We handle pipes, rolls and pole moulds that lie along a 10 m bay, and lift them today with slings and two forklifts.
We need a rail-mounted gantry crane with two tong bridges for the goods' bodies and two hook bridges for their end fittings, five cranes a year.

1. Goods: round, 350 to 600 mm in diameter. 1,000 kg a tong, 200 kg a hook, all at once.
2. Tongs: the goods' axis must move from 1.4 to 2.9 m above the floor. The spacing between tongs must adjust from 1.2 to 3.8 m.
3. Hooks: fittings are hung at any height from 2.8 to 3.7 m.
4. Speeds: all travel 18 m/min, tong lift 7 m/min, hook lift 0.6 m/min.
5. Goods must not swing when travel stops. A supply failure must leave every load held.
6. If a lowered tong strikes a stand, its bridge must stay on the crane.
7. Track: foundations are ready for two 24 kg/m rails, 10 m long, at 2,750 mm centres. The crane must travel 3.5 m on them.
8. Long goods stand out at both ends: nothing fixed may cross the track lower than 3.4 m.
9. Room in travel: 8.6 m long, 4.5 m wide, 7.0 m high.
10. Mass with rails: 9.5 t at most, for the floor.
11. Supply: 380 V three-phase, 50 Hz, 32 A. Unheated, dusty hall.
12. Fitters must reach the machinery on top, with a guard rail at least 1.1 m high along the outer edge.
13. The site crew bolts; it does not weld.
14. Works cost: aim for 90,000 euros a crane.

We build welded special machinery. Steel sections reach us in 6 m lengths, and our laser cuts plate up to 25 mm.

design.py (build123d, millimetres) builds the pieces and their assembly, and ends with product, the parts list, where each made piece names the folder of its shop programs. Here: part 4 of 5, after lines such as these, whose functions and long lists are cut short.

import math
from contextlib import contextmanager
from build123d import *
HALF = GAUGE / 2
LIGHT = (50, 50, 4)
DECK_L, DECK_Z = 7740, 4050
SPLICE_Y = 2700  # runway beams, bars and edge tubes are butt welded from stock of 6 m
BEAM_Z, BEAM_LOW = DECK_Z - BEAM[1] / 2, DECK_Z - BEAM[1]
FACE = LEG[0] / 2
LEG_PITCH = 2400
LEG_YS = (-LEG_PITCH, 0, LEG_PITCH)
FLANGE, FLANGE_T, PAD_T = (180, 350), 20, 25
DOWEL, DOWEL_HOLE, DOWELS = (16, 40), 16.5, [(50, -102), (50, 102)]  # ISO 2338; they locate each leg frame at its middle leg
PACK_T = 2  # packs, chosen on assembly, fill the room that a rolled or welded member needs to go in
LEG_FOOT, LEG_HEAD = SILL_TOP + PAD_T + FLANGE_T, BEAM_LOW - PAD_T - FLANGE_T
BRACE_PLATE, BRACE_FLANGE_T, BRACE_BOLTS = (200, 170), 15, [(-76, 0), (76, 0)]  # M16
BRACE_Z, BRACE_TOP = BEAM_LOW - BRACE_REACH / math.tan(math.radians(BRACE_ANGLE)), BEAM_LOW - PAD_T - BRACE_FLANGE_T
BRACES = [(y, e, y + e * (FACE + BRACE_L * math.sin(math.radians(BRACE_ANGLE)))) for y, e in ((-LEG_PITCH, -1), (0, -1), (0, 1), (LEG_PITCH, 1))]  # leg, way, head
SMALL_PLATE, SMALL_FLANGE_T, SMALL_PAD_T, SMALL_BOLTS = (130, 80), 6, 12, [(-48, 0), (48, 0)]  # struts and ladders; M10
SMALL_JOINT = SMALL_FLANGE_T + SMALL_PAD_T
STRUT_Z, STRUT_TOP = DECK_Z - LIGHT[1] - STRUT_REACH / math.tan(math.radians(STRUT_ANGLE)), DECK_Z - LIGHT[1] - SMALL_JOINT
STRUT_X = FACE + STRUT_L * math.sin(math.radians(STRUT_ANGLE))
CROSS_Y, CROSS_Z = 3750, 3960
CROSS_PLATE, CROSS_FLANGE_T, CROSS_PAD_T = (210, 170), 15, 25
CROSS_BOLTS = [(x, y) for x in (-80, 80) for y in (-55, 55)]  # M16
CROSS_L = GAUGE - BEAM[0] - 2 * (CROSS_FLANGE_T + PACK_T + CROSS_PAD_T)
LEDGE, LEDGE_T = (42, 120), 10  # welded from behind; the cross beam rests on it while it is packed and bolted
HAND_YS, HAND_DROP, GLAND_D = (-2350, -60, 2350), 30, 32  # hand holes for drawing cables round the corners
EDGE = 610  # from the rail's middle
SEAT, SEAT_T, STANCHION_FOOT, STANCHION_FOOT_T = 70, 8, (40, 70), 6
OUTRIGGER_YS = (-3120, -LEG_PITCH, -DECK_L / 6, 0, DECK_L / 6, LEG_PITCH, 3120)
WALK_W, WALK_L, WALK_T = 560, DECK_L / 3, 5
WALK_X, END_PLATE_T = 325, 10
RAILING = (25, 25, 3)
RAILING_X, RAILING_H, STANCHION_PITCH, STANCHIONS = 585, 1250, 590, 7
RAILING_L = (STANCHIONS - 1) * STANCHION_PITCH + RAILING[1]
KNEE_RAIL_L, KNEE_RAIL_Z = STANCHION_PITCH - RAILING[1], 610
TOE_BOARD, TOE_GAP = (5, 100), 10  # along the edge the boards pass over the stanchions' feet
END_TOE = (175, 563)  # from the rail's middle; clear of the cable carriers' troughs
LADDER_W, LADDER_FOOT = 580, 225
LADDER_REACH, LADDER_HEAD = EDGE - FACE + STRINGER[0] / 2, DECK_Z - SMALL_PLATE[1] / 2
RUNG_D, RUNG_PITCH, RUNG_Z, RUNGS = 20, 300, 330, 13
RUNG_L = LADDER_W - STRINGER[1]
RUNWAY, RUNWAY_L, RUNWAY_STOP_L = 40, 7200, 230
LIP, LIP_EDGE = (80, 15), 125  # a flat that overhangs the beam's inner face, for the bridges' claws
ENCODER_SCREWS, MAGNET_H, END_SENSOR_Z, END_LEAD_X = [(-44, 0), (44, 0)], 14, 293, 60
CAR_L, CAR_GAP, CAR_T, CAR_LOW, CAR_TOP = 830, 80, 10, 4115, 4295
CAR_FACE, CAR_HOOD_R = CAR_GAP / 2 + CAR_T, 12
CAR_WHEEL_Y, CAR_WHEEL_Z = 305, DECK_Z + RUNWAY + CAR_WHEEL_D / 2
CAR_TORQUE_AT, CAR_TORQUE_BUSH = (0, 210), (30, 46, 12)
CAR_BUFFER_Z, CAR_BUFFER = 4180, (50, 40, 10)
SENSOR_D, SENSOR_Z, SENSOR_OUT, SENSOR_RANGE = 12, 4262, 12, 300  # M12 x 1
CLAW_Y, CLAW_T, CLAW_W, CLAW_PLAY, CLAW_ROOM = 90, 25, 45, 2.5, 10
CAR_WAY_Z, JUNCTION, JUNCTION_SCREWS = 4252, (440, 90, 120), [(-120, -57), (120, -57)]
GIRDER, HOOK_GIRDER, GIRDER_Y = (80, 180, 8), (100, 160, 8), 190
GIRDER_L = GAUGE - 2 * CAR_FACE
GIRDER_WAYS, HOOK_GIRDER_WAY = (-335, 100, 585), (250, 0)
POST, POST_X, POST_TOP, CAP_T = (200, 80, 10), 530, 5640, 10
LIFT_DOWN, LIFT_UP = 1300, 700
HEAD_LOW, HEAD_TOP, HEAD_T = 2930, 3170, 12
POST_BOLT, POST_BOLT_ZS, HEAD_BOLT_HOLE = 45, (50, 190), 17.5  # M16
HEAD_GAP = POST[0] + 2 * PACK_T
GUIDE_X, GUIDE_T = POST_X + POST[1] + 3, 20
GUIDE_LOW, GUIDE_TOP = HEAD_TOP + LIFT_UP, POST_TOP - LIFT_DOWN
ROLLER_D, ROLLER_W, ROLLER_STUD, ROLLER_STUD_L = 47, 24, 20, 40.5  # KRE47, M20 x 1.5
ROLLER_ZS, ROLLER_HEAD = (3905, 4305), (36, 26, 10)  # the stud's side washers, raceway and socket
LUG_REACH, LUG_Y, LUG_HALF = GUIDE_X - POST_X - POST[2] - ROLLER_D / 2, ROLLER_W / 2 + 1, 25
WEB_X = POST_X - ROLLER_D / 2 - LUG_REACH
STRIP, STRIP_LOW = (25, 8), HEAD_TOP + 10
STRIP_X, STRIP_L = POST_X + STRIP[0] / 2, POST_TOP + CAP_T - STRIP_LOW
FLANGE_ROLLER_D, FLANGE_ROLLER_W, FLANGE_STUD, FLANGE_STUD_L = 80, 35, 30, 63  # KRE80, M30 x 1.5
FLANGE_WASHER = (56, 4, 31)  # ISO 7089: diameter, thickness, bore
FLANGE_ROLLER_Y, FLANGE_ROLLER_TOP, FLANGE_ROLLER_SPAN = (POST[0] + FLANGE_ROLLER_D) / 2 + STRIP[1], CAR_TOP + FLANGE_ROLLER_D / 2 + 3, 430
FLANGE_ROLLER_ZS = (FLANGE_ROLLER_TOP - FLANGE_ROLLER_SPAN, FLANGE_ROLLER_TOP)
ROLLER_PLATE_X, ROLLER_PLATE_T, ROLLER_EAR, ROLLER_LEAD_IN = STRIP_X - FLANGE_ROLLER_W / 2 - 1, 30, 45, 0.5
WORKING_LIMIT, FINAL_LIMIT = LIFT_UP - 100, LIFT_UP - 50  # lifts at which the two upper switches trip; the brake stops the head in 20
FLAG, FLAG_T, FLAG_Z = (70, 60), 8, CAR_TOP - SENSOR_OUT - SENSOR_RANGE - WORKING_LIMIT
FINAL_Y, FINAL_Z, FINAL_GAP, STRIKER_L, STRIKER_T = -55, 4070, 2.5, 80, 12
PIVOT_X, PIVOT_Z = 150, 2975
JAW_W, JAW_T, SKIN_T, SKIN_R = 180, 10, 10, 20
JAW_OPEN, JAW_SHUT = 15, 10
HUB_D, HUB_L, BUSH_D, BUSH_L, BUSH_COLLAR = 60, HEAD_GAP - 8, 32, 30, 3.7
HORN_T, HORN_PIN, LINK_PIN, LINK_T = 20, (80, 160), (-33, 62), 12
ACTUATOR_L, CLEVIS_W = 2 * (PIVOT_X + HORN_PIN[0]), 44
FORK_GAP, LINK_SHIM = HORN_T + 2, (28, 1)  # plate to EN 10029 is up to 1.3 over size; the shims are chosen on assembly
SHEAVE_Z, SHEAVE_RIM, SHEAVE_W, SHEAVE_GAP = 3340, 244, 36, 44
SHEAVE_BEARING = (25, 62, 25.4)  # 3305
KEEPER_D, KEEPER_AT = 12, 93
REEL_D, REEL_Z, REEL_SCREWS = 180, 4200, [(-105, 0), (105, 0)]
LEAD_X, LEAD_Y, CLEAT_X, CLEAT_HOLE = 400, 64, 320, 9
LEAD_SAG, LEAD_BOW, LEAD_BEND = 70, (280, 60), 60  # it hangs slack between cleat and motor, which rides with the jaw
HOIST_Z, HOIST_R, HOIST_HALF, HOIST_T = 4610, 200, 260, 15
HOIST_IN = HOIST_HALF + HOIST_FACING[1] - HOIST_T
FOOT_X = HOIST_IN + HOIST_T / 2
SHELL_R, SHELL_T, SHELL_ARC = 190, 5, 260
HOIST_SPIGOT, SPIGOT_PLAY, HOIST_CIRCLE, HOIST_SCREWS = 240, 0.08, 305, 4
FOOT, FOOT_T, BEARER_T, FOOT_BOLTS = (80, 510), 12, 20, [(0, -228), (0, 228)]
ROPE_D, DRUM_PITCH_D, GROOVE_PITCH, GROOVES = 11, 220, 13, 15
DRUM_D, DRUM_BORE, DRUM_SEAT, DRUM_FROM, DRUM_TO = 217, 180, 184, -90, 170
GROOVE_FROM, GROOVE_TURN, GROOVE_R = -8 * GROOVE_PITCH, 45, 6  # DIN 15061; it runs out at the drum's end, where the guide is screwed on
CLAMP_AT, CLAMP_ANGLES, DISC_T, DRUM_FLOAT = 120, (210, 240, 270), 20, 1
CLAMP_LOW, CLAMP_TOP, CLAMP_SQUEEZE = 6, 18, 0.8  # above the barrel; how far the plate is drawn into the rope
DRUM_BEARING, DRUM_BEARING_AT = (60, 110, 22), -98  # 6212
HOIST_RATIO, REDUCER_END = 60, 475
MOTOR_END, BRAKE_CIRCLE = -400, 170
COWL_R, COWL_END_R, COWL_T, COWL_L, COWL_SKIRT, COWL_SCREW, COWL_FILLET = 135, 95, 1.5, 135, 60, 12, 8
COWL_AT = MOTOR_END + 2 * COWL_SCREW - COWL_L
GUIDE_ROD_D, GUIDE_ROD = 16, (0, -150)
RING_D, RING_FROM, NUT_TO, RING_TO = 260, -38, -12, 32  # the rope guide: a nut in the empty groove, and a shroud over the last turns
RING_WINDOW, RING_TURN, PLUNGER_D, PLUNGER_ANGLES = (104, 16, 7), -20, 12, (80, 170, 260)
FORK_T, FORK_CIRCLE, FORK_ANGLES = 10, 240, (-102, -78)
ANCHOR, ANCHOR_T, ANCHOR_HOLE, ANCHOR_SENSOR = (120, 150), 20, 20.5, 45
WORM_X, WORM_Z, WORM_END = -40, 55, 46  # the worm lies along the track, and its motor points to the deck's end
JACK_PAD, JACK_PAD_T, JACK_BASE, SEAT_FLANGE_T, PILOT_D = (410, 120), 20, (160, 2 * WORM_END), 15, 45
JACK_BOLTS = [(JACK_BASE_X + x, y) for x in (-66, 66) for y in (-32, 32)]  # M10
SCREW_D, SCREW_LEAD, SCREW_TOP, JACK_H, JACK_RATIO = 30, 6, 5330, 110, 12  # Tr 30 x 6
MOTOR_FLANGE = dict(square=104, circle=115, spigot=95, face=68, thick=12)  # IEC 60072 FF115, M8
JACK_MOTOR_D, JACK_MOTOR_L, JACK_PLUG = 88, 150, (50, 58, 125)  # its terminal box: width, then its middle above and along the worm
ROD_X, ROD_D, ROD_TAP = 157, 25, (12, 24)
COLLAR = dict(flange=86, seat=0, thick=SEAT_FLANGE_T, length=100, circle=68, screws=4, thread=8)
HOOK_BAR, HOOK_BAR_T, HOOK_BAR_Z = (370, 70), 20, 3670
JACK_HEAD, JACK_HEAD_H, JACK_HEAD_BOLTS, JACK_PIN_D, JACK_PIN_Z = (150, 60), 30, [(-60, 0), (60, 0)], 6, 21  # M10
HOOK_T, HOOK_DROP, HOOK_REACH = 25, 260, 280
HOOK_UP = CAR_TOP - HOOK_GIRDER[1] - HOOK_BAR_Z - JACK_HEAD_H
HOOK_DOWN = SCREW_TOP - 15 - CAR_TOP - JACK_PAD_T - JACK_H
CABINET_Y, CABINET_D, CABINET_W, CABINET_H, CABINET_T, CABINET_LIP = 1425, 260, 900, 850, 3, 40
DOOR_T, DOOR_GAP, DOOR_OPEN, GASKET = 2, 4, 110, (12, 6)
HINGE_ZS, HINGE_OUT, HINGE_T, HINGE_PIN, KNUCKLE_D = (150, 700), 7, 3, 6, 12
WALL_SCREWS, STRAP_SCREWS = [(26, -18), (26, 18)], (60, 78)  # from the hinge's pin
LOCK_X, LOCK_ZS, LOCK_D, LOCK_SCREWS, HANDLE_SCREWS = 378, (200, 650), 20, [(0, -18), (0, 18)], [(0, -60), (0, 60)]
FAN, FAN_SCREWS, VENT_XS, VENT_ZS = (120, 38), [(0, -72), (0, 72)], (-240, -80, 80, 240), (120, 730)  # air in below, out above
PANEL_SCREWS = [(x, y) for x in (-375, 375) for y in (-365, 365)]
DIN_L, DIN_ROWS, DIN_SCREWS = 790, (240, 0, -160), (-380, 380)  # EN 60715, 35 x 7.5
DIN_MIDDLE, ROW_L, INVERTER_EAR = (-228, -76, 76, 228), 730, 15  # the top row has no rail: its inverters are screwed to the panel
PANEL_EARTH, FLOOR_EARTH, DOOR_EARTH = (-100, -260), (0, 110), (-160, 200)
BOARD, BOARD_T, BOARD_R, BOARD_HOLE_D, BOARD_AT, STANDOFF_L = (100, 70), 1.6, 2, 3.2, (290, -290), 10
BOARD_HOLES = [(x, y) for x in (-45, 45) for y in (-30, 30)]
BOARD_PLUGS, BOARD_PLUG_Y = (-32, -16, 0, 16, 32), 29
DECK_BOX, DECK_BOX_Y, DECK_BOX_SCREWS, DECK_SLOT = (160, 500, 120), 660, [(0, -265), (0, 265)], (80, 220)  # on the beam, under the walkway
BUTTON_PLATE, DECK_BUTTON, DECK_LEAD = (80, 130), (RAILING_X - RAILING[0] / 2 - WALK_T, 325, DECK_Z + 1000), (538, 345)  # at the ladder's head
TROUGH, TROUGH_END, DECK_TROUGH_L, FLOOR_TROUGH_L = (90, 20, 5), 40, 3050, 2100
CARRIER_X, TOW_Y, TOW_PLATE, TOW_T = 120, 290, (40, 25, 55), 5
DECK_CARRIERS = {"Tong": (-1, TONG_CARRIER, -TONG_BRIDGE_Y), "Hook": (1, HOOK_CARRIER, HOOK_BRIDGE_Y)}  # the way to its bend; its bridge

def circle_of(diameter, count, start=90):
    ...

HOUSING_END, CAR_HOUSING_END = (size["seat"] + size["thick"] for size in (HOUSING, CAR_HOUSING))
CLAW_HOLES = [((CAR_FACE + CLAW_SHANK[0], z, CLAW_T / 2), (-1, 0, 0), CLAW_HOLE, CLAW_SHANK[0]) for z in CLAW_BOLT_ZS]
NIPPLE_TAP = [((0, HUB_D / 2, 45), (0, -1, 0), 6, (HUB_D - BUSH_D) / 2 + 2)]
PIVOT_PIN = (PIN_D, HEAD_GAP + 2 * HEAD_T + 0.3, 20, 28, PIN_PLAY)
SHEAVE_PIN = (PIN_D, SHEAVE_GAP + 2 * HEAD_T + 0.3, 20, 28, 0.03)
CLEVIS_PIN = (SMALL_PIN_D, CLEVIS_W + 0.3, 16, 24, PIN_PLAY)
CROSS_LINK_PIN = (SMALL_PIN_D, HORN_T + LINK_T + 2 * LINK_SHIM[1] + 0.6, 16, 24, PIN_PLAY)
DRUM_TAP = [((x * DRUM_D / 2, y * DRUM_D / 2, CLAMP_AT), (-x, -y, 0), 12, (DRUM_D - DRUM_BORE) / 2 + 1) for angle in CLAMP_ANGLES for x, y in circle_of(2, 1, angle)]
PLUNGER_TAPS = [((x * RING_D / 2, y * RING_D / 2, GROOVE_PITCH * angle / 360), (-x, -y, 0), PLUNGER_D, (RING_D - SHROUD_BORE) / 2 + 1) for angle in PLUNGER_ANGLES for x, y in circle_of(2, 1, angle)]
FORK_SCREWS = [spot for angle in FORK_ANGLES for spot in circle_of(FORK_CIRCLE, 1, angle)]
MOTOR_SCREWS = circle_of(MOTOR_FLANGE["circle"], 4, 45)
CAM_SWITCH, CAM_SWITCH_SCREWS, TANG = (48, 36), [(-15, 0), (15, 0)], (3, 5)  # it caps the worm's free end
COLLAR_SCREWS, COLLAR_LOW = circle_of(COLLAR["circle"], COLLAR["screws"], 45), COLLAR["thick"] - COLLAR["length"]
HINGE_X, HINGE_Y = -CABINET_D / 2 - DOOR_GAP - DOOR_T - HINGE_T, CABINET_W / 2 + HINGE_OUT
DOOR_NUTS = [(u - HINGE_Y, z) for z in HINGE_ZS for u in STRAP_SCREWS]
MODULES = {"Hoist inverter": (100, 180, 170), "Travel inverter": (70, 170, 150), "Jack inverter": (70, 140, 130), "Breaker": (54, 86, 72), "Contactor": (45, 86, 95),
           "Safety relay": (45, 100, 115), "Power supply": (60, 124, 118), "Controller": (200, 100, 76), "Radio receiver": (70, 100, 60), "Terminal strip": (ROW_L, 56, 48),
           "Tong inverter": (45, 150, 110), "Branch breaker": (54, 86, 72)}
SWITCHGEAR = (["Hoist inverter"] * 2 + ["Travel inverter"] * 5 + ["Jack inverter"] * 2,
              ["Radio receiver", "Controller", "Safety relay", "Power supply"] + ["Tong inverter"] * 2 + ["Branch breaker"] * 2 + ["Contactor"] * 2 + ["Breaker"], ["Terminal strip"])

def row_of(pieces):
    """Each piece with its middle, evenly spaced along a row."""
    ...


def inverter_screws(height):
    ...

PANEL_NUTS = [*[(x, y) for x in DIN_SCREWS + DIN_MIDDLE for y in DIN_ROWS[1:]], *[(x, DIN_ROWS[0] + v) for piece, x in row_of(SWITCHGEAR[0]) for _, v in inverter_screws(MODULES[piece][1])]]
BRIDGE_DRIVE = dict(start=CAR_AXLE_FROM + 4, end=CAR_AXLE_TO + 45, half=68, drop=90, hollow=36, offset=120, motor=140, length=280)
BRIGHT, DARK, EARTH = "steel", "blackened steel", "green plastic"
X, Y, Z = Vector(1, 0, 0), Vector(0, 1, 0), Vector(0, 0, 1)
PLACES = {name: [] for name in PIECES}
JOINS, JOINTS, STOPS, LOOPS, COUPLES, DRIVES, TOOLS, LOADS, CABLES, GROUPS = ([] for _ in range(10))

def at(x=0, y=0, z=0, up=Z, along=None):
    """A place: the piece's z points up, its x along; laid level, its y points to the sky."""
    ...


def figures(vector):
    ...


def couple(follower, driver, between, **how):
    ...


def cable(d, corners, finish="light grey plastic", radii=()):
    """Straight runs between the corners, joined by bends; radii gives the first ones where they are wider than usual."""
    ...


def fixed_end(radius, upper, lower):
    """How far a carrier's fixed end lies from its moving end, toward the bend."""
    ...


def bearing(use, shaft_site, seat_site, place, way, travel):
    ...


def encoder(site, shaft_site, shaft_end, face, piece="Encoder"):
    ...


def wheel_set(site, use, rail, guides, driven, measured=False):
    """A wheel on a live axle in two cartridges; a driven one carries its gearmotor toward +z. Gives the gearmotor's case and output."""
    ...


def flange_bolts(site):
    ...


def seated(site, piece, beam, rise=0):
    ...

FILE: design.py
def runway(side):
    """A runway beam with its bar, stops, walkway and railings, bolted on the legs."""
    with side.group("runway", Z, 300):
        beam = side.put("Runway beam", at(0, -SPLICE_Y, BEAM_Z, Y), Z, 0)
        beams = {0: beam, **{e: side.put("Runway end", at(0, e * SPLICE_Y, BEAM_Z, Y * e, -X), Y * e, 60, beam) for e in (-1, 1)}}
        pads = side.put_all("Leg pad", [Pos(0, y, BEAM_LOW - PAD_T) for y in LEG_YS], -Z, 60, beam)
        for y, _, head in BRACES:
            side.put("Brace pad", Pos(0, head, BEAM_LOW - PAD_T), -Z, 60, beams[y // LEG_PITCH])
        arms = {y: seated(side * at(FACE, y, DECK_Z - SEAT / 2, X), "Outrigger", beams[int(y / SPLICE_Y)], (SEAT - LIGHT[1]) / 2) for y in OUTRIGGER_YS}
        for y in LEG_YS:
            side.put("Small pad", at(STRUT_X, y, STRUT_TOP + SMALL_FLANGE_T, Z, Y), -Z, 200, arms[y])
        bars, stops, edges = {}, {}, {}
        for e, end in ((-1, -DECK_L / 2), (1, DECK_L / 2 + END_PLATE_T)):
            pad = side.put("Cross pad", at(-FACE, e * CROSS_Y, CROSS_Z, -X), -X, 60, beams[e])
            side.put("Cross ledge", Pos(-FACE - LEDGE[0] / 2, e * CROSS_Y, CROSS_Z - CROSS_PLATE[1] / 2 - LEDGE_T), -X, 60, pad)
            bars[e] = side.put("Runway bar", at(0, 0, DECK_Z + RUNWAY / 2, Y * e), Z, 60, beam, beams[e], *bars.values())
            side.put("Runway lip", at(LIP[0] / 2 - LIP_EDGE, 0, DECK_Z + LIP[1] / 2, Y * e), Z, 60, beam, beams[e])
            stops[e] = seated(side * Pos(0, e * (RUNWAY_L + LIGHT[1]) / 2, DECK_Z), "Runway stop", beams[e])
            edges[e] = side.put("Edge tube", at(EDGE - LIGHT[0] / 2, 0, DECK_Z - LIGHT[1] / 2, Y * e), X, 60, *[arm for y, arm in arms.items() if e * y >= 0], *edges.values())
            side.put("Small pad", at(EDGE, e * LADDER_W / 2, LADDER_HEAD, X), X, 60, edges[e])
            side.put("Deck end plate", at(0, end, DECK_Z, -Y), Y * e, 60, beams[e], edges[e])
        plates = {k: side.put("Walkway plate" if k else "Landing plate", Pos(WALK_X, k * WALK_L, DECK_Z), Z, 260, beam, *[edges[e] for e in edges if e != -k]) for k in (-1, 0, 1)}
        floor, handrails, end_rails = DECK_Z + WALK_T, {}, {}
        for e in (-1, 1):
            ys = [e * (k + 0.5) * STANCHION_PITCH for k in range(STANCHIONS)]
            feet = [side.put("Stanchion foot", Pos(RAILING_X, y, floor), Z, 260, plates[round(y / WALK_L)]) for y in ys]
            uprights = [side.put("Stanchion", Pos(RAILING_X, y, floor + STANCHION_FOOT_T), Z, 260, foot) for y, foot in zip(ys, feet)]
            start = ys[0] - e * RAILING[1] / 2
            for y, pair in zip(ys, zip(uprights, uprights[1:])):
                side.put("Knee rail", at(RAILING_X, y + e * RAILING[1] / 2, floor + KNEE_RAIL_Z, Y * e), X, 100, *pair)
            site = side * at(RAILING_X, start, floor + RAILING_H - RAILING[1] / 2, Y * e)
            handrails[e] = site, site.put("Handrail", at(), Y, 60, *uprights)
            side.put("Toe board", at(RAILING_X + (RAILING[0] + TOE_BOARD[0]) / 2, start, floor + TOE_GAP + TOE_BOARD[1] / 2, Y * e), X, 100, *uprights)
            # The end's rails pass above the hook bridge's cable carrier
            side.put("End toe board", at(END_TOE[0], ys[-1], floor + TOE_BOARD[1] / 2, X), Z, 260, plates[e])
            end_foot = side.put("Stanchion foot", Pos(RAILING_X - STANCHION_PITCH, ys[-1], DECK_Z), Z, 260, beams[e])
            end_post = side.put("End post", Pos(RAILING_X - STANCHION_PITCH, ys[-1], DECK_Z + STANCHION_FOOT_T), Z, 260, end_foot)
            side.put("Knee rail", at(RAILING_X - RAILING[0] / 2, ys[-1], floor + KNEE_RAIL_Z, -X), Y * e, 100, uprights[-1], end_post)
            corner = side * at(RAILING_X - RAILING[0] / 2, ys[-1], floor + RAILING_H - RAILING[1] / 2, -X)
            end_rails[e] = corner, corner.put("End rail", at(), Y, 60, end_post, handrails[e][1])
        side.put("Button plate", at(*DECK_BUTTON, X), -X, 60, uprights[0])
        for e, spec, y in DECK_CARRIERS.values():
            side.put("Deck trough", at(CARRIER_X, y + e * (TOW_Y + fixed_end(**spec) - TROUGH_END), floor, Y * e), Z, 260, plates[0], plates[e])
        side.put_all("Dowel", [at(x, y, BEAM_LOW, -Z) for x, y in DOWELS], -Z, 60, pads[1], by="press")
        side.put("Outlet grommet", Pos(*DECK_LEAD, floor), Z, 30, plates[0], by="press")
        for e, (site, handrail) in handrails.items():
            site.put("Handrail plug", at(up=-Z), -Z, 20, handrail, by="press")
            site.put("Handrail plug", Pos(0, 0, RAILING_L), Z, 20, handrail, by="press")
            corner, end_rail = end_rails[e]
            corner.put("Handrail plug", Pos(0, 0, STANCHION_PITCH), Z, 20, end_rail, by="press")
            side.put("Stop plug", Pos(0, e * (RUNWAY_L + LIGHT[1]) / 2, DECK_Z + SEAT_T + RUNWAY_STOP_L), Z, 20, stops[e], by="press")
            side.put("Blind grommet", at(FACE, e * CROSS_Y, BEAM_Z, X), X, 30, beams[e], by="press")
            side.put("Way grommet", at(-FACE, e * CROSS_Y, BEAM_Z, -X), -X, 60, beams[e], by="press")
        side.put_all("Blind grommet", [at(FACE, y, BEAM_Z - HAND_DROP, X) for y in HAND_YS], X, 30, beam, by="press")
        side.put_all("Way grommet", [at(0, y, BEAM_LOW, -Z) for y in LEG_YS], -Z, 60, beam, by="press")
        side.put("Way grommet", at(FACE, DECK_BOX_Y, BEAM_Z, X), X, 30, beam, by="press")
    flange_bolts(side * at(0, 0, LEG_HEAD, -Z))
    side.put_all("Frame bolt", [at(x, head + y, BRACE_TOP, -Z) for *_, head in BRACES for x, y in BRACE_BOLTS], -Z, 250)
    side.put_all("Small bolt", [at(STRUT_X + v, y + u, STRUT_TOP, -Z) for y in LEG_YS for u, v in SMALL_BOLTS], -Z, 40)
    return bars, stops


def leaning(foot, toward, angle):
    up = Z * math.cos(math.radians(angle)) + toward * math.sin(math.radians(angle))
    return at(*foot, up, Z.cross(toward))


def ladder(side):
    """Welded in the shop, and bolted to the sill and the walkway's edge."""
    foot = FACE + SMALL_JOINT
    joints = [(x, e, z) for x, z in ((foot, LADDER_FOOT), (EDGE + SMALL_JOINT, LADDER_HEAD)) for e in (-1, 1)]
    with side.group("ladder", X, 600):
        stringers = {-1: side.put("Ladder stringer", Pos(foot, -LADDER_W / 2, LADDER_FOOT), Z, 0)}
        rungs = side.put_all("Rung", [at(foot + LADDER_REACH, -RUNG_L / 2, RUNG_Z + k * RUNG_PITCH, Y) for k in range(RUNGS)], Y, 50, stringers[-1])
        stringers[1] = side.put("Ladder stringer", Pos(foot, LADDER_W / 2, LADDER_FOOT), Y, 50, *rungs)
        for x, e, z in joints:
            side.put("Small flange", at(x, e * LADDER_W / 2, z, -X), -X, 40, stringers[e])
    side.put_all("Small bolt", [at(x, e * LADDER_W / 2 + u, z + v, X) for x, e, z in joints for u, v in SMALL_BOLTS], X, 40)


def fitting(site, piece, screws, screw):
    site.put(piece, at(), Z, 60)
    site.screw(screw, screws, 3)


def cross_beam(portal, y):
    ends = [portal * at(s * CROSS_L / 2, y, CROSS_Z, X * -s) for s in (-1, 1)]
    with portal.group("cross beam", Z, 1500):
        tube = ends[0].put("Cross beam", at(), Z, 0)
        for end in ends:
            end.put("Cross flange", Pos(0, 0, -CROSS_FLANGE_T), -Z, 40, tube)
    for end in ends:
        end.put("Cross pack", Pos(0, 0, -CROSS_FLANGE_T - PACK_T), Y, 200)
        end.screw("Frame bolt", CROSS_BOLTS, 0)


def carriage_frame(side, girders, tows):
    """Two cheeks and a hood, welded across the girders' ends with a mandrel through the bores."""
    site = side * at(HALF, 0, CAR_WHEEL_Z, X)
    inner = site.put("Inner cheek", Pos(0, 0, -CAR_FACE), Z, 40, *girders)
    hood = site.put("Carriage hood", Pos(0, 0, -CAR_GAP / 2), Z, 40, inner)
    outer = site.put("Carriage cheek", Pos(0, 0, CAR_GAP / 2), Z, 40, hood)
    if tows:
        side.put("Tow plate", Pos(HALF + CARRIER_X, tows * TOW_Y, CAR_TOP), Z, 40, hood, outer)
    return inner


def end_carriages(bridge, girders, tows):
    cheeks = {s: carriage_frame(bridge * Rot(0, 0, 90 - 90 * s), girders, tows * (s > 0)) for s in (1, -1)}
    for s, cheek in cheeks.items():
        (bridge * at(s * HALF, CAR_WHEEL_Y, CAR_WHEEL_Z, X * -s)).put("Bridge torque lug", Pos(*CAR_TORQUE_AT, CAR_GAP / 2), Y, 60, cheek)


def hold_down(bridge):
    """The claws are bolted on, with a feeler under the lip, once the bridge stands on its runways."""
    for side in (bridge, bridge * Rot(0, 0, 180)):
        for e in (-1, 1):
            claw = side * at(HALF, e * CLAW_Y - CLAW_T / 2, DECK_Z, Y)
            claw.put("Claw", at(), X, 100)
            claw.put_all("Claw screw", [at(*mouth, X) for mouth, *_ in CLAW_HOLES], X, 80)


def earthed(site, screwed=True):
    """A ring lug on bare metal under a screw of its own. Gives the end of its barrel."""
    site.put("Earth lug", at(), Z, 30)
    if screwed:
        site.screw("Cover screw", [(0, 0)], 1, 30)
    return site.via((0, 22, 4))


def running_gear(bridge, bars, link_y, earth_y, two_boxes):
    """Wheels, drives, buffers, sensors and boxes of both end carriages. Gives the buffers by side and end."""
    buffers, feed, link_z = {}, HALF + CAR_FACE, CAR_WAY_Z - 5
    for s in (1, -1):
        wheel_set(bridge * at(s * HALF, -CAR_WHEEL_Y, CAR_WHEEL_Z, X * -s), "Bridge", bars[s], s > 0, False, s > 0)
        unit = wheel_set(bridge * at(s * HALF, CAR_WHEEL_Y, CAR_WHEEL_Z, X * -s), "Bridge", bars[s], s > 0, True)
        buffers |= {(s, e): bridge.put("Bridge buffer", at(s * HALF, e * CAR_L / 2, CAR_BUFFER_Z, Y * e), Y * e, 30) for e in (-1, 1)}
        bridge.put("Limit sensor", at(s * HALF, s * CAR_L / 2, SENSOR_Z, Y * s), Y * s, 80)
        wall, box_top, boxed = s * feed, CAR_WAY_Z + JUNCTION[1] / 2 - 1, s > 0 or two_boxes
        fitting(bridge * at(wall, 0, CAR_WAY_Z, X * s), "Junction box" if boxed else "Carriage cover", JUNCTION_SCREWS, "Cover screw")
        plug_x, plug_z = s * (HALF - BRIDGE_DRIVE["end"] - 65), CAR_WHEEL_Z + BRIDGE_DRIVE["offset"] + BRIDGE_DRIVE["motor"] / 2
        if boxed:
            to_motor = [(wall + s * 30, 180, box_top), (wall + s * 30, 180, plug_z)]
            to_sensor = [(x, s * (GIRDER_Y + 20), SENSOR_Z) for x in (wall, s * HALF)]
        else:  # the neighbour's cable carrier passes this side
            to_motor = [(feed, link_y, link_z), (-HALF, link_y, link_z), (-HALF, 180, link_z), (120 - HALF, 180, link_z), (120 - HALF, 180, plug_z)]
            to_sensor = [(x, link_y, SENSOR_Z) for x in (feed, -HALF)]
        cable(10, bridge.via(*to_motor, (plug_x, 180, plug_z), (plug_x, CAR_WHEEL_Y - 38, plug_z)))
        cable(4, bridge.via(*to_sensor, (s * HALF, s * (CAR_L / 2 - 30), SENSOR_Z)))
    if two_boxes:
        for d, y, z in ((12, -link_y - 3, link_z), (10, link_y, link_z - 3), (8, link_y, link_z + 8)):  # hoist, travel, sensors
            cable(d, bridge.via((feed, y, z), (-feed, y, z)))
    x, over = HALF - CAR_HOUSING_END - 28, CAR_TOP + 35
    cable(6, bridge.via((feed + 30, -140, box_top), (feed + 30, -140, over), (x, -140, over), (x, -CAR_WHEEL_Y, over), (x, -CAR_WHEEL_Y, CAR_WHEEL_Z + 21)))
    inner, (y, drop) = HALF - CAR_FACE, JUNCTION_SCREWS[0]
    lug = earthed(bridge * at(inner, y, CAR_WAY_Z + drop, -X))
    cable(4, bridge.via((feed, earth_y, CAR_WAY_Z), (inner - 4, earth_y, CAR_WAY_Z), (inner - 4, y, CAR_WAY_Z)) + lug, EARTH)
    # Ramps of 0.3 m/s2 ask less than half of the wheels' grip; the place is read on an idle wheel, which doesn't slip
    DRIVES.append({"joint": bridge.body, "by": unit, "rated": 2200, "peak": 3300, "speed": 330, "brake": True})
    return buffers


def guide_frame(side, girders):
    """Plate and web each get their two lugs on the bench, and are drilled and reamed there, before they go in between the girders."""
    # The roller plate goes first, from the girders' open end, and gets fillets of 8 on both faces
    side.put("Roller plate", at(ROLLER_PLATE_X - ROLLER_PLATE_T, 0, CAR_LOW, X), X, 900, *girders)
    walls = []
    for piece, place, lug_x, lug_y, face, path in (("Guide plate", at(GUIDE_X, 0, GUIDE_LOW, X), GUIDE_X - LUG_REACH, LUG_Y + GUIDE_T, -Y, []),
                                                   ("Guide web", at(WEB_X - GUIDE_T, 0, CAR_LOW, X), WEB_X + LUG_REACH, LUG_Y, Y, [X * -50])):
        with side.group(piece.lower(), [*path, Z * 560], None):
            walls.append(side.put(piece, place, Z, 0))
            for z, way in zip(ROLLER_ZS, (-Z, Z)):
                side.put("Roller lug", at(lug_x, lug_y, z, face), way, 100, walls[-1])
        JOINS.extend([walls[-1], girder, "weld"] for girder in girders)
    side.put("Hoist bearer", Pos(FOOT_X, 0, CAR_TOP), Z, 100, *girders)
    return walls[0]


def track_roller(seat, piece, stud, width, length, out):
    """Brought in across its axis, then pushed into its bore. Gives the roller's site and copy."""
    turning = seat.joint(f"guide roller {len(PLACES['Guide roller'] + PLACES['Flange roller']) + 1}", "hinge", Z, (0, 0, width / 2))
    roller = turning.copy(piece)
    seat.step([seat.copy(stud), roller], [Z * (length + 4), out * 120], None)
    return turning, roller


def guided_post(side, head, switched):
    """At two levels a track roller bears on each of a post's four faces, so both posts share a side force; the post is lowered through them."""
    on_strip, on_web = {-1: [], 1: []}, []
    for e, rollers in on_strip.items():
        for z, out in zip(FLANGE_ROLLER_ZS, (-Y, Y)):
            seat = side * at(ROLLER_PLATE_X, e * FLANGE_ROLLER_Y, z, X)
            rollers.append(track_roller(seat, "Flange roller", "Flange roller stud", FLANGE_ROLLER_W, FLANGE_STUD_L, out + X * e))
            seat.put("Flange roller washer", at(0, 0, -ROLLER_PLATE_T, -Z), -Z, 45)
            seat.put("Flange roller nut", at(0, 0, -ROLLER_PLATE_T - FLANGE_WASHER[1], -Z), -Z, 45)
    for x in (GUIDE_X - LUG_REACH, WEB_X + LUG_REACH):
        for z, out in zip(ROLLER_ZS, (-Y, Y)):
            seat = side * at(x, LUG_Y, z, -Y)
            on_web.append(track_roller(seat, "Guide roller", "Roller stud", ROLLER_W, ROLLER_STUD_L, out))
            seat.put("Roller nut", at(0, 0, -GUIDE_T, -Z), -Z, 30)
    site = side.on(head.body)
    with site.group("post", Z, 2000):
        post = site.put("Post", at(POST_X, 0, HEAD_LOW, Z, -Y), Z, 0)
        cap = site.put("Post cap", at(POST_X, 0, POST_TOP, Z, -Y), Z, 40, post)
        # The strips are clamped down, preheated and stitch welded along both edges, one flange and the other in turn; the heel's beads are ground flush
        strips = {e: site.put("Wear strip", Pos(STRIP_X, e * (POST[0] + STRIP[1]) / 2, STRIP_LOW), Y * e, 40, post) for e in on_strip}
        if switched:
            site.put("Limit striker", at(POST_X + POST[2], FINAL_Y + STRIKER_T / 2, FINAL_Z - FINAL_LIMIT, -Y), X, 100, post)
    for runs_on, rollers in ((post, on_web), *((strips[e], on_strip[e]) for e in strips)):
        for turning, roller in rollers:
            couple(turning, head, (roller, runs_on), friction=True)
    return cap


def rope_drum(site, drum, guide):
    """The welded drum with its bearing, and the guide screwed onto it. Gives the guide and the barrel."""
    ring = guide * Pos(0, 0, GROOVE_PITCH * RING_TURN / 360)
    with drum.group("drum", [Z * -40, Y * -500], None):
        barrel = drum.put("Drum", at(), Z, 0)
        drum.put("Drum hub", at(), Z, 40, barrel)
        disc = drum.put("Drum disc", at(), -Z, 40, barrel)
        JOINS.append([bearing("Drum", site, drum, Pos(0, 0, DRUM_BEARING_AT), -Z, 40)[1], disc, "press"])
        nut = ring.copy("Rope guide", Rot(0, 0, RING_TURN))
        ring.step([nut], -Z, 11 * GROOVE_PITCH, lead=GROOVE_PITCH, at=figures(ring.point(0, 0, 0)))
        ring.put("Guide fork", Pos(0, 0, RING_FROM - FORK_T), -Z, 80)
        ring.put_all("Housing screw", [at(x, y, RING_FROM - FORK_T, -Z) for x, y in FORK_SCREWS], -Z, 80)
        for mouth, way, *_ in PLUNGER_TAPS:
            (ring * Rot(0, 0, RING_TURN) * at(*mouth, -Vector(way))).put("Rope presser", at(), Z, 30)
        for mouth, way, *_ in DRUM_TAP:
            clamp = drum * at(*mouth, -Vector(way))
            clamp.put("Rope clamp", at(), Z, 60)
            clamp.screw("Lug bolt", [(0, 0)], CLAMP_TOP)
    return nut, barrel


def hoist(bridge, tag):
    """Motor, jaw coupling, reducer and drum in line, in a welded housing. Gives the motor's stator and rotor, and the drum's site."""
    site = bridge * at(0, 0, HOIST_Z, X)
    drum, rotor = site.joint(f"drum {tag}", "hinge", Z), site.joint(f"hoist rotor {tag}", "hinge", Z)
    guide = site.joint(f"rope guide {tag}", "slide", Z)
    foot_z = CAR_TOP + BEARER_T
    with bridge.group("hoist", Z, 200):
        shell = site.put("Hoist shell", Rot(0, 0, 90 - SHELL_ARC / 2), Z, 0)
        for s in (-1, 1):
            plate = site.put("Hoist end plate", at(0, 0, s * HOIST_IN, Z * s, X * s), Z * s, 40, shell)
            bridge.put("Hoist foot", Pos(s * FOOT_X, 0, foot_z), -Z, 40, plate)
        screwed = rope_drum(site, drum, guide)
        with site.group("hoist motor", -Z, 380):
            motor = [site.copy("Hoist motor"), rotor.copy("Hoist rotor")]
            site.step(motor, Z, 0)
            site.step([site.copy("Hoist brake", Pos(0, 0, MOTOR_END)), rotor.copy("Brake disc", Pos(0, 0, MOTOR_END))], -Z, 70)
            site.put_all("Brake screw", [at(x, y, MOTOR_END - 58, -Z) for x, y in circle_of(BRAKE_CIRCLE, 3)], -Z, 90)
            site.put("Motor cowl", Pos(0, 0, COWL_AT), -Z, 120)
            for x, y in circle_of(2, 3):
                out = Vector(x, y, 0)
                site.put("Cover screw", at(*(out * (COWL_R + COWL_T) + Z * (MOTOR_END + COWL_SCREW)), out), out, 30)
            rotor.put("Hoist coupling", at(up=-Z), Z, 70)
            rotor.put("Hoist spider", at(), Z, 40)
        site.put_all("Flange screw", [at(x, y, -HOIST_HALF - 12, -Z) for x, y in circle_of(HOIST_CIRCLE, HOIST_SCREWS, 45)], -Z, 40)
        site.put("Guide rod", Pos(*GUIDE_ROD, 0.25 - HOIST_HALF), Z, 580)
        with site.group("reducer", Z, 320):  # the drum is turned to find its key, then the input's free end to find the claws
            reducer = [site.copy("Hoist reducer"), drum.copy("Reducer output"), rotor.copy("Reducer input")]
            site.step(reducer, Z, 0)
            rotor.put("Hoist coupling", at(), -Z, 70)
        site.screw("Flange screw", circle_of(HOIST_CIRCLE, HOIST_SCREWS, 45), HOIST_HALF + 12)
        encoder(site, rotor, REDUCER_END - MAGNET_H, REDUCER_END)
    bridge.screw("Foot bolt", [(s * FOOT_X, y) for s in (-1, 1) for _, y in FOOT_BOLTS], foot_z + FOOT_T)
    cable(4, site.via((112, 0, MOTOR_END), (112, 0, MOTOR_END - 40), (95, 0, MOTOR_END - 40)))  # the brake coil's lead, from the motor's rectifier
    couple(rotor, drum, (reducer[2], reducer[1]), ratio=HOIST_RATIO, unit=True)
    couple(guide, drum, screwed, ratio=-GROOVE_PITCH / 360)
    return motor, drum


def pinned(site, piece, size, x, z, face, shimmed=False):
    """A shoulder pin along +y, its head on the face, and its lock nut."""
    site.put(piece, at(x, face, z, Y), -Y, size[1] + size[3] + 20)
    if shimmed:
        site.put("Link shim", at(x, face + size[1], z, -Y), Y, 40)
    site.put("Large lock nut" if size[2] == 20 else "Small lock nut", at(x, face + size[1], z, Y), Y, 40)


def link_pin(site, x, z):
    site.put("Link shim", at(x, HORN_T / 2, z, Y), X * -math.copysign(1, x), 50)
    pinned(site, "Link pin", CROSS_LINK_PIN, x, z, -HORN_T / 2, shimmed=True)


def jaw(site):
    """A welded box on a bushed hub; x outward, y up."""
    inside = JAW_W / 2 - JAW_T
    with site.group("jaw", X, 100):
        hub = site.put("Jaw hub", at(), Z, 0)
        site.put("Jaw horn", Pos(0, 0, -HORN_T / 2), Z, 130, hub)
        first = site.put("Jaw side", Pos(0, 0, -JAW_W / 2), -Z, 40, hub)
        skins = [site.put(piece, Pos(0, 0, -inside), Z, 200, first) for piece in ("Jaw face", "Jaw back")]
        site.put("Jaw side", Pos(0, 0, inside), Z, 40, hub, *skins)
        for e in (-1, 1):
            site.put("Jaw bush", at(0, 0, e * HUB_L / 2, Z * e), Z * e, 50, hub, by="press")
        site.put("Grease nipple", at(*NIPPLE_TAP[0][0], Y), Y, 40)
    return skins[0]

def tong(head, tag):
    """The head with its sheave and jaws, bolted to the posts. Gives a cheek."""
    horn_x, horn_z, link_x = ACTUATOR_L / 2, PIVOT_Z + HORN_PIN[1], PIVOT_X + LINK_PIN[0]
    left = head.joint(f"grip {tag}", "hinge", Y, (-PIVOT_X, 0, PIVOT_Z), range=[-JAW_SHUT, JAW_OPEN])
    right = head.joint(f"second jaw {tag}", "hinge", -Y, (PIVOT_X, 0, PIVOT_Z))
    link = left.joint(f"cross link {tag}", "hinge", Y, (-link_x, 0, PIVOT_Z + LINK_PIN[1]))
    case = left.joint(f"actuator {tag}", "hinge", Y, (-horn_x, 0, horn_z))
    ram = case.joint(f"actuator stroke {tag}", "slide", X, (0, 0, horn_z))
    for body, x, z in ((link, link_x, PIVOT_Z - LINK_PIN[1]), (ram, horn_x, horn_z)):
        LOOPS.append({"between": [body.body, right.body], "at": figures(head.point(x, 0, z)), "axis": figures(head.way(Y))})
    block_site = head * at(0, 0, SHEAVE_Z, X)
    turning = block_site.joint(f"sheave {tag}", "hinge", Z)
    outside = HEAD_GAP / 2 + HEAD_T
    with head.group("head", -Z, 600):
        cheeks = head.put_all("Head cheek", [at(0, e * HEAD_GAP / 2, HEAD_LOW, Y * e) for e in (-1, 1)], Z, 0)
        first = block_site.put("Sheave plate", Pos(0, 0, -SHEAVE_GAP / 2 - HEAD_T), Y, 160, *cheeks)
        head.put("Limit flag", Pos(-(SHEAVE_GAP + FLAG[0]) / 2 - 2, -DRUM_PITCH_D / 2, FLAG_Z - FLAG_T), Z, 60, first)
        keepers = block_site.put_all("Rope keeper", [Pos(e * KEEPER_AT, -KEEPER_AT, -SHEAVE_GAP / 2) for e in (-1, 1)], Y, 200, first)
        block_site.put("Sheave plate", Pos(0, 0, SHEAVE_GAP / 2), Y, 260, *cheeks, *keepers)
        with turning.group("sheave", Y, 220):
            sheave = turning.put("Sheave", at(), Z, 0)
            JOINS.append([bearing("Sheave", block_site, turning, Pos(0, 0, -SHEAVE_BEARING[2] / 2), Z, 50)[1], sheave, "press"])
            turning.put("Sheave circlip", Pos(0, 0, SHEAVE_BEARING[2] / 2), Z, 20)
            for e in (-1, 1):
                block_site.put("Sheave spacer", at(0, 0, e * SHEAVE_BEARING[2] / 2, Z * e), Z * e, 30)
        pinned(head * Rot(0, 0, 90), "Sheave pin", SHEAVE_PIN, 0, SHEAVE_Z, -SHEAVE_GAP / 2 - HEAD_T)
        with head.group("jaw pair", -Z, 300):
            faces = [jaw(left * at(-PIVOT_X, 0, PIVOT_Z, Y))]
            link.put("Cross link", at(0, HORN_T / 2 + LINK_SHIM[1] + 0.3, PIVOT_Z, Y, Vector(link_x, 0, -LINK_PIN[1])), X, 200)
            link_pin(left, -link_x, PIVOT_Z + LINK_PIN[1])
            faces.append(jaw(right * at(PIVOT_X, 0, PIVOT_Z, -Y)))
            link_pin(right, link_x, PIVOT_Z - LINK_PIN[1])
            actuator = [site.copy(piece, at(-horn_x, 0, horn_z, -Y)) for site, piece in ((case, "Tong actuator"), (ram, "Actuator rod"))]
            head.step(actuator, Z, 80)
            for s, site in ((-1, case), (1, ram)):
                pinned(site, "Clevis pin", CLEVIS_PIN, s * horn_x, horn_z, -CLEVIS_W / 2)
        for s in (-1, 1):
            pinned(head, "Pivot pin", PIVOT_PIN, s * PIVOT_X, PIVOT_Z, -outside)
        head.put("Cable cleat", at(CLEAT_X, -HEAD_GAP / 2, horn_z, Y), Z, 80)
        head.put("Housing screw", at(CLEAT_X, -outside, horn_z, -Y), -Y, 40)
    for e in (-1, 1):
        head.put_all("Post pack", [at(s * (POST_X + POST_BOLT), e * POST[0] / 2, HEAD_LOW, Y * e) for s in (-1, 1)], -Z, 260)
        spots = [(s * (POST_X + POST_BOLT), HEAD_LOW + z) for s in (-1, 1) for z in POST_BOLT_ZS]
        head.put_all("Head bolt", [at(x, e * outside, z, Y * e) for x, z in spots], Y * e, 60)
        head.put_all("Small lock nut", [at(x, e * (POST[0] / 2 - POST[2]), z, Y * -e) for x, z in spots], Y * -e, 40)
    # 20 kN on two horns whose arms are 144 long at the least; a tonne on the toes spreads them with 11.8 kN
    # Its brake is the self-locking screw
    DRIVES.append({"joint": left.body, "by": actuator, "rated": 5700, "peak": 6800, "speed": 1.1, "brake": True})
    TOOLS.append({"on": cheeks[0], "at": figures(head.point(0, 0, PIVOT_Z - 400)), "payload_kg": 1000})
    LOADS.append({"on": faces, "newtons": 9810})
    return cheeks[0]


def rope(drum, head, anchor):
    """Wire rope 6 x 36, 11 mm, 70 kN: from its three clamps round the drum, through the guide, round the sheave, up to the terminal."""
    fall, turns = DRUM_PITCH_D / 2, GROOVES + GROOVE_FROM // GROOVE_PITCH
    cable(ROPE_D, drum.on(anchor.body).via((fall, -RING_D / 2, 0)) + head.via((0, fall, SHEAVE_Z - fall), (0, -fall, SHEAVE_Z - fall)) + anchor.via((0, 0, -130)), "steel", (fall, fall))
    wound = [(x, y, k * GROOVE_PITCH / 4, GROOVE_PITCH) for k, (x, y) in enumerate(circle_of(DRUM_PITCH_D, 4, 0) * turns)]
    # The tail runs under the clamps: angle, pitches from their bolts, pitches a turn
    tail = [(0, -2.2, 2), (90, -1.5, 2), (180, -1, 0), (245, -1, 0), (310, -1, 0)]
    wound += [(x, y, CLAMP_AT + k * GROOVE_PITCH, lead * GROOVE_PITCH) for angle, k, lead in tail for x, y in circle_of(DRUM_D + ROPE_D, 1, angle)]
    CABLES[-1]["through"][:0] = [[drum.body, figures(drum.point(x, y, z)), figures(drum.way(Vector(y, -x, -lead / math.tau).normalized()))] for x, y, z, lead in wound[::-1]]


def tong_bridge(bridge, bars, tag):
    head = bridge.joint(f"lift {tag}", "slide", Z, (0, 0, CAR_LOW), range=[-LIFT_DOWN, LIFT_UP])
    sides, fall = [bridge, bridge * Rot(0, 0, 180)], DRUM_PITCH_D / 2
    anchor = bridge * at(0, -fall, CAR_TOP, Z, -X)
    with bridge.group("tong bridge", Z, 3500):
        girders = bridge.put_all("Hoist girder", [at(-e * GIRDER_L / 2, e * GIRDER_Y, CAR_TOP - GIRDER[1] / 2, X * e) for e in (1, -1)], Z, 0)
        plates = [guide_frame(side, girders) for side in sides]
        end_carriages(bridge, girders, -1)
        anchor.put("Rope anchor", at(), Z, 120, girders[1])
        for e, girder in zip((1, -1), girders):
            for z, out in ((CAR_TOP, Z), (CAR_LOW, -Z)):
                bridge.put_all("Outlet grommet", [at(e * x, e * GIRDER_Y, z, out) for x in GIRDER_WAYS], out, 30, girder, by="press")
        buffers = running_gear(bridge, bars, 14 - GIRDER_Y, 0, True)
        anchor.put("Load cell", Pos(0, 0, ANCHOR_T), Z, 100)
        with anchor.group("terminal", -Z, 120):
            anchor.put("Rope terminal", at(), Z, 0)
            anchor.put("Large lock nut", at(0, 0, -0.3, -Z), Z, 100)  # stands clear, so that the whole pull goes through the load cell
        anchor.screw("Large lock nut", [(0, 0)], ANCHOR_T + 20)
        anchor.put("Limit sensor", at(ANCHOR_SENSOR, 0, 0, -Z), -Z, 50)
        fitting(bridge * at(WEB_X - GUIDE_T, 0, REEL_Z, -X), "Cable reel", REEL_SCREWS, "Cover screw")
        bridge.put("Final limit switch", at(GUIDE_X, FINAL_Y, FINAL_Z, -X), -X, 50)
        caps = [guided_post(side, head, side is bridge) for side in sides]
        motor, drum = hoist(bridge, tag)
        cheek = tong(head, tag)
    STOPS.extend([{"joint": head.body, "at": -LIFT_DOWN, "between": [caps[0], plates[0]]}, {"joint": head.body, "at": LIFT_UP, "between": [cheek, plates[0]]}])
    # The drum winds the head up by two falls
    COUPLES.append({"follows": drum.body, "drive": head.body, "ratio": math.degrees(2 / fall), "cable": True})
    # 1100 N m on a drum of 220, in two falls
    DRIVES.append({"joint": head.body, "by": motor, "rated": 20000, "peak": 30000, "speed": 133, "brake": True})
    rope(drum, head, anchor)
    wall, way, low = HALF + CAR_FACE, CAR_WAY_Z, CAR_TOP + ANCHOR_T
    (motor_x, cell_x, encoder_x), plug_x = GIRDER_WAYS, REDUCER_END + 15
    cable(12, bridge.via((-wall, GIRDER_Y, way), (motor_x - 200, GIRDER_Y, way), (motor_x - 100, GIRDER_Y, way - 30), (motor_x, GIRDER_Y, way - 30), (motor_x, GIRDER_Y, HOIST_Z - 55)))
    cable(6, bridge.via((wall, GIRDER_Y, way), (encoder_x, GIRDER_Y, way), (encoder_x, GIRDER_Y, HOIST_Z), (plug_x, GIRDER_Y, HOIST_Z), (plug_x, 29, HOIST_Z)))
    y, back = GIRDER_Y - 6, GUIDE_X + 30
    cable(4, bridge.via((wall, y, way), (encoder_x, y, way), (encoder_x, y, FINAL_Z), (back + 25, y, FINAL_Z), (back + 25, FINAL_Y, FINAL_Z), (back, FINAL_Y, FINAL_Z)))
    cable(4, bridge.via((-wall, -GIRDER_Y - 4, way), (-cell_x, -GIRDER_Y - 4, way), (-cell_x, -GIRDER_Y - 4, low + 10), (0, -GIRDER_Y - 4, low + 10), (0, -fall - 22, low + 10)))
    cable(4, bridge.via((-wall, 2 - GIRDER_Y, way + 8), (-cell_x, 2 - GIRDER_Y, way + 8), (-cell_x, 2 - GIRDER_Y, low + 35), (-ANCHOR_SENSOR, -fall, low + 35), (-ANCHOR_SENSOR, -fall, CAR_TOP + 30)))
    cable(10, bridge.via((wall, -GIRDER_Y - 4, way), (-motor_x, -GIRDER_Y - 4, way), (-motor_x, -GIRDER_Y - 4, CAR_LOW - 45), (-motor_x, 0, CAR_LOW - 45), (-motor_x, 0, REEL_Z - 40)))
    y, z, (start, end) = -LEAD_Y, PIVOT_Z + HORN_PIN[1], LEAD_BOW
    cable(10, bridge.via((LEAD_X, y, REEL_Z - math.sqrt(REEL_D ** 2 / 4 - LEAD_Y ** 2))) + head.via((LEAD_X, y, z), (start, y, z), (start - LEAD_SAG, y, z - LEAD_SAG))
          + head.on(f"actuator {tag}").via((end + LEAD_SAG, y, z - LEAD_SAG), (end, y, z), (260 - ACTUATOR_L / 2, y, z)), radii=[LEAD_BEND] * 5)
    return buffers


def rod_collar(site):
    with site.group("collar", Z, 120):
        sleeve = site.put("Rod collar", at(), Z, 0)
        for z, out in ((COLLAR["thick"], Z), (COLLAR_LOW, -Z)):
            site.put("Rod bush", at(0, 0, z, -out), out, 40, sleeve, by="press")
    site.screw("Housing screw", COLLAR_SCREWS, COLLAR["thick"])


def screw_jack(pad, hook, tag):
    """The jack, with its motor at one end of the worm and its cam switch at the other. Gives the motor's parts, and the screw with the housing."""
    axis = pad * at(WORM_X, 0, WORM_Z, Y)
    shaft, nut = axis.joint(f"jack shaft {tag}", "hinge", Z), pad.joint(f"jack wheel {len(PLACES['Jack wheel']) + 1}", "hinge", Z, (0, 0, WORM_Z))
    with pad.group("jack", Z, 800):
        case, gear, worm, spindle = unit = [pad.copy("Screw jack"), nut.copy("Jack wheel", Pos(0, 0, WORM_Z - 20)), shaft.copy("Jack worm"), hook.copy("Jack screw", Pos(0, 0, HOOK_BAR_Z))]
        pad.step(unit, Z, 0)
    pad.screw("Flange screw", JACK_BOLTS, SEAT_FLANGE_T)
    motor = [axis.copy("Jack motor"), shaft.copy("Jack rotor")]
    axis.step(motor, Z, 50)
    axis.screw("Housing screw", MOTOR_SCREWS, MOTOR_FLANGE["face"] + MOTOR_FLANGE["thick"])
    switch = axis * at(0, 0, -WORM_END, -Z)  # its cams open 15 before each end of the stroke
    switch.step([switch.copy("Cam switch"), switch.on(shaft.body).copy("Cam switch shaft")], Z, 40)
    switch.screw("Fitting screw", CAM_SWITCH_SCREWS, 3, 60)
    couple(nut, hook, (gear, spindle), ratio=-360 / SCREW_LEAD, unit=True)
    couple(shaft, nut, (worm, gear), ratio=JACK_RATIO, unit=True)
    return motor, [spindle, case]


def hook_bridge(bridge, bars, tag):
    hook = bridge.joint(f"hook {tag}", "slide", Z, (0, 0, CAR_TOP), range=[-HOOK_DOWN, HOOK_UP])
    pad, yoke = bridge * Pos(0, 0, CAR_TOP + JACK_PAD_T), hook * Pos(0, 0, HOOK_BAR_Z)
    with bridge.group("hook bridge", Z, 2400):
        girder = bridge.put("Hook girder", at(-GIRDER_L / 2, 0, CAR_TOP - HOOK_GIRDER[1] / 2, X), Z, 0)
        end_carriages(bridge, [girder], 1)
        bridge.put("Jack pad", Pos(0, 0, CAR_TOP), Z, 120, girder)
        bridge.put("Outlet grommet", Pos(*HOOK_GIRDER_WAY, CAR_TOP), Z, 120, girder, by="press")
        buffers = running_gear(bridge, bars, -30, -GIRDER_Y, False)
        motor, lowest = screw_jack(pad, hook, tag)
        head = yoke.put("Jack head", at(), -Z, 50)
        yoke.put("Jack pin", at(0, -JACK_HEAD[1] / 2, JACK_PIN_Z, Y), Y, 80, head, by="press")
        for s in (-1, 1):  # the rods keep the screw from turning, and bear most of the hook's moment, at 70 MPa
            rod_collar(pad * Pos(s * ROD_X, 0, 0))
        with yoke.group("hook", -Z, 1800):
            bar = yoke.put("Hook bar", Pos(0, 0, -HOOK_BAR_T), Z, 0)
            tine = yoke.put("Hook", at(0, -HOOK_T / 2, -HOOK_BAR_T, Y), -Z, 40, bar)
            for s in (-1, 1):  # their screws get their full torque last, with the hook raised, so that the collars set the rods' spacing
                yoke.put("Hook rod", Pos(s * ROD_X, 0, 0), Z, 40)
                yoke.put("Rod screw", at(s * ROD_X, 0, -HOOK_BAR_T, -Z), -Z, 60)
        yoke.screw("Flange screw", JACK_HEAD_BOLTS, SEAT_FLANGE_T)
    STOPS.extend([{"joint": hook.body, "at": -HOOK_DOWN, "between": lowest}, {"joint": hook.body, "at": HOOK_UP, "between": [head, girder]}])
    # 0.25 kW through a jack of 20 per cent efficiency
    DRIVES.append({"joint": hook.body, "by": motor, "rated": 4000, "peak": 6000, "speed": 11.7, "brake": True})
    TOOLS.append({"on": tine, "at": figures(yoke.point(HOOK_REACH / 2, 0, 60 - HOOK_BAR_T - HOOK_DROP)), "payload_kg": 200})
    LOADS.append({"on": [tine], "newtons": 1960})
    (x, y), (wide, high, along) = HOOK_GIRDER_WAY, JACK_PLUG
    for d, lane, (u, v, z) in ((10, y + 4, (wide / 2, along, WORM_Z + high)), (5, y - 5, (CAM_SWITCH[0] / 2, -WORM_END - CAM_SWITCH[1] / 2, WORM_Z))):
        cable(d, bridge.via((HALF + CAR_FACE, lane, CAR_WAY_Z), (x, lane, CAR_WAY_Z)) + pad.via((x, lane, z), (x, v, z), (WORM_X + u, v, z)))
    return buffers


STRIP_TOP = MODULES["Terminal strip"][2]


def switch_panel(panel):
    """A row of inverters, two rails of switchgear and the fuse board, wired on the bench."""
    with panel.group("panel", Z, 900):
        plate = panel.put("Mounting panel", Pos(0, 0, -CABINET_T), Z, 0)
        panel.put_all("Small clinch nut", [at(x, y, -CABINET_T, -Z) for x, y in PANEL_NUTS], -Z, 20, plate, by="press")
        panel.put("Large clinch nut", at(*PANEL_EARTH, -CABINET_T, -Z), -Z, 20, plate, by="press")
        for piece, x in row_of(SWITCHGEAR[0]):
            fitting(panel * Pos(x, DIN_ROWS[0], 0), piece, inverter_screws(MODULES[piece][1]), "Fitting screw")
        for y, pieces in zip(DIN_ROWS[1:], SWITCHGEAR[1:]):
            rail = panel.put("DIN rail", Pos(0, y, 0), Z, 200)
            panel.screw("Fitting screw", [(x, y) for x in DIN_MIDDLE], 1)
            for piece, x in row_of(pieces):
                panel.put(piece, Pos(x, y, 0), X, DIN_L, rail, by="clamp")
            panel.put_all("End bracket", [Pos(x, y, 0) for x in DIN_SCREWS], Z, 200)
            panel.screw("Fitting screw", [(x, y) for x in DIN_SCREWS], 3)
        lug = earthed(panel * Pos(*PANEL_EARTH, 0))
        board = panel * Pos(*BOARD_AT, 0)
        board.screw("Board standoff", BOARD_HOLES, 0)
        board.put("Fuse board", Pos(0, 0, STANDOFF_L), Z, 200)
        board.screw("Board screw", BOARD_HOLES, STANDOFF_L + BOARD_T)
    panel.screw("Cover screw", PANEL_SCREWS, 0)
    inverters, controls, ((_, strip_low, strip_top),) = ([(x, y - MODULES[piece][1] / 2, y + MODULES[piece][1] / 2) for piece, x in row_of(pieces)] for y, pieces in zip(DIN_ROWS, SWITCHGEAR))
    for x, low, _ in controls:
        cable(8, panel.via((x, low, 16), (x, strip_top, 16)))
    for x, low, _ in inverters:
        cable(12, panel.via((x, low, 124), (x, DIN_ROWS[2], 124), (x, DIN_ROWS[2], STRIP_TOP)))
    for u in BOARD_PLUGS:
        x, y = BOARD_AT[0] + u, BOARD_AT[1] + BOARD_PLUG_Y
        cable(4, panel.via((x, strip_low, STANDOFF_L + BOARD_T + 3), (x, y, STANDOFF_L + BOARD_T + 3)))
    cable(5, panel.via((PANEL_EARTH[0], strip_low, 6)) + lug, EARTH)


def cabinet_door(site, wrap, strip_x, strip_z):
    """The door hangs on two hinges, and two key locks draw it onto its gasket."""
    locks = [f"door lock {k + 1}" for k in range(len(LOCK_ZS))]
    leaf = site.joint("door", "hinge", -Z, (HINGE_X, HINGE_Y, CABINET_H / 2), range=[0, DOOR_OPEN], after=dict.fromkeys(locks, 90), holds_by="hand")
    door, (fan_z, filter_z) = leaf * at(-CABINET_D / 2 - DOOR_GAP, 0, 0, -X), VENT_ZS
    with door.group("door", [X * -20, Z * 600], None):
        sheet = door.put("Cabinet door", at(), Z, 0)
        door.put_all("Small clinch nut", [at(x, z, 0, -Z) for x, z in DOOR_NUTS], -Z, 20, sheet, by="press")
        gasket = door.put("Door gasket", at(0, CABINET_H / 2, 0, -Z), -Z, 20, sheet, by="glue")
        for piece, z in (("Cabinet fan", fan_z), ("Exhaust filter", filter_z)):
            door.put_all(piece, [at(x, z, 0, -Z) for x in VENT_XS], -Z, 50)
            door.screw("Fitting screw", [(x + u, z + v) for x in VENT_XS for u, v in FAN_SCREWS], DOOR_T)
        for name, z in zip(locks, LOCK_ZS):
            lock = door * at(LOCK_X, z, 0, -Z)
            unit = [lock.copy("Door lock"), lock.on(name).copy("Lock tongue")]
            lock.joint(name, "hinge", Z, range=[0, 90], holds_by=unit)
            lock.step(unit, Z, 50)
            door.screw("Fitting screw", [(LOCK_X + u, z + v) for u, v in LOCK_SCREWS], DOOR_T)
            STOPS.extend({"joint": name, "at": end, "between": unit[::-1]} for end in (0, 90))
        door.put("Door handle", Pos(LOCK_X, CABINET_H / 2, DOOR_T), Z, 30)
        (door * at(LOCK_X, CABINET_H / 2, 0, -Z)).screw("Fitting screw", HANDLE_SCREWS, 0)
        door.screw("Cover screw", [DOOR_EARTH], DOOR_T)
        stud = door * at(*DOOR_EARTH, 0, -Z, -X)
        lug = earthed(stud, screwed=False)
        stud.screw("Earth nut", [(0, 0)], 1)
    for z in HINGE_ZS:
        place = at(HINGE_X, HINGE_Y, z, Z, -Y)
        hinge = [leaf.copy("Hinge strap", place), site.copy("Door hinge", place)]
        site.step(hinge, -X, 60)
        site.put_all("Fitting screw", [at(HINGE_X + u, CABINET_W / 2 + HINGE_T, z + v, Y) for u, v in WALL_SCREWS], Y, 30)
    door.screw("Fitting screw", DOOR_NUTS, DOOR_T + HINGE_T)
    STOPS.extend([{"joint": leaf.body, "at": 0, "between": [gasket, wrap]}, {"joint": leaf.body, "at": DOOR_OPEN, "between": hinge}])
    for a, b in zip(VENT_XS, VENT_XS[1:]):
        cable(4, door.via((a + FAN[0] / 2, fan_z, -20), (b - FAN[0] / 2, fan_z, -20)))
    # Both leads cross the hinge in a slack loop
    fans = door.via((VENT_XS[0] - FAN[0] / 2, fan_z, -20), (-400, fan_z, -20), (-400, 440, -20))
    earth = lug + door.via((DOOR_EARTH[0], 260, -4), (-388, 260, -4), (-388, 460, -4))
    for d, lead, x, y, top, z, finish in ((4, fans, -30, 400, 440, strip_z - 11, "light grey plastic"), (5, earth, -10, 388, 460, strip_z + 11, EARTH)):
        cable(d, lead + site.via((x, y, top), (x, y, z), (x, 334, z), (strip_x, 334, z)), finish)
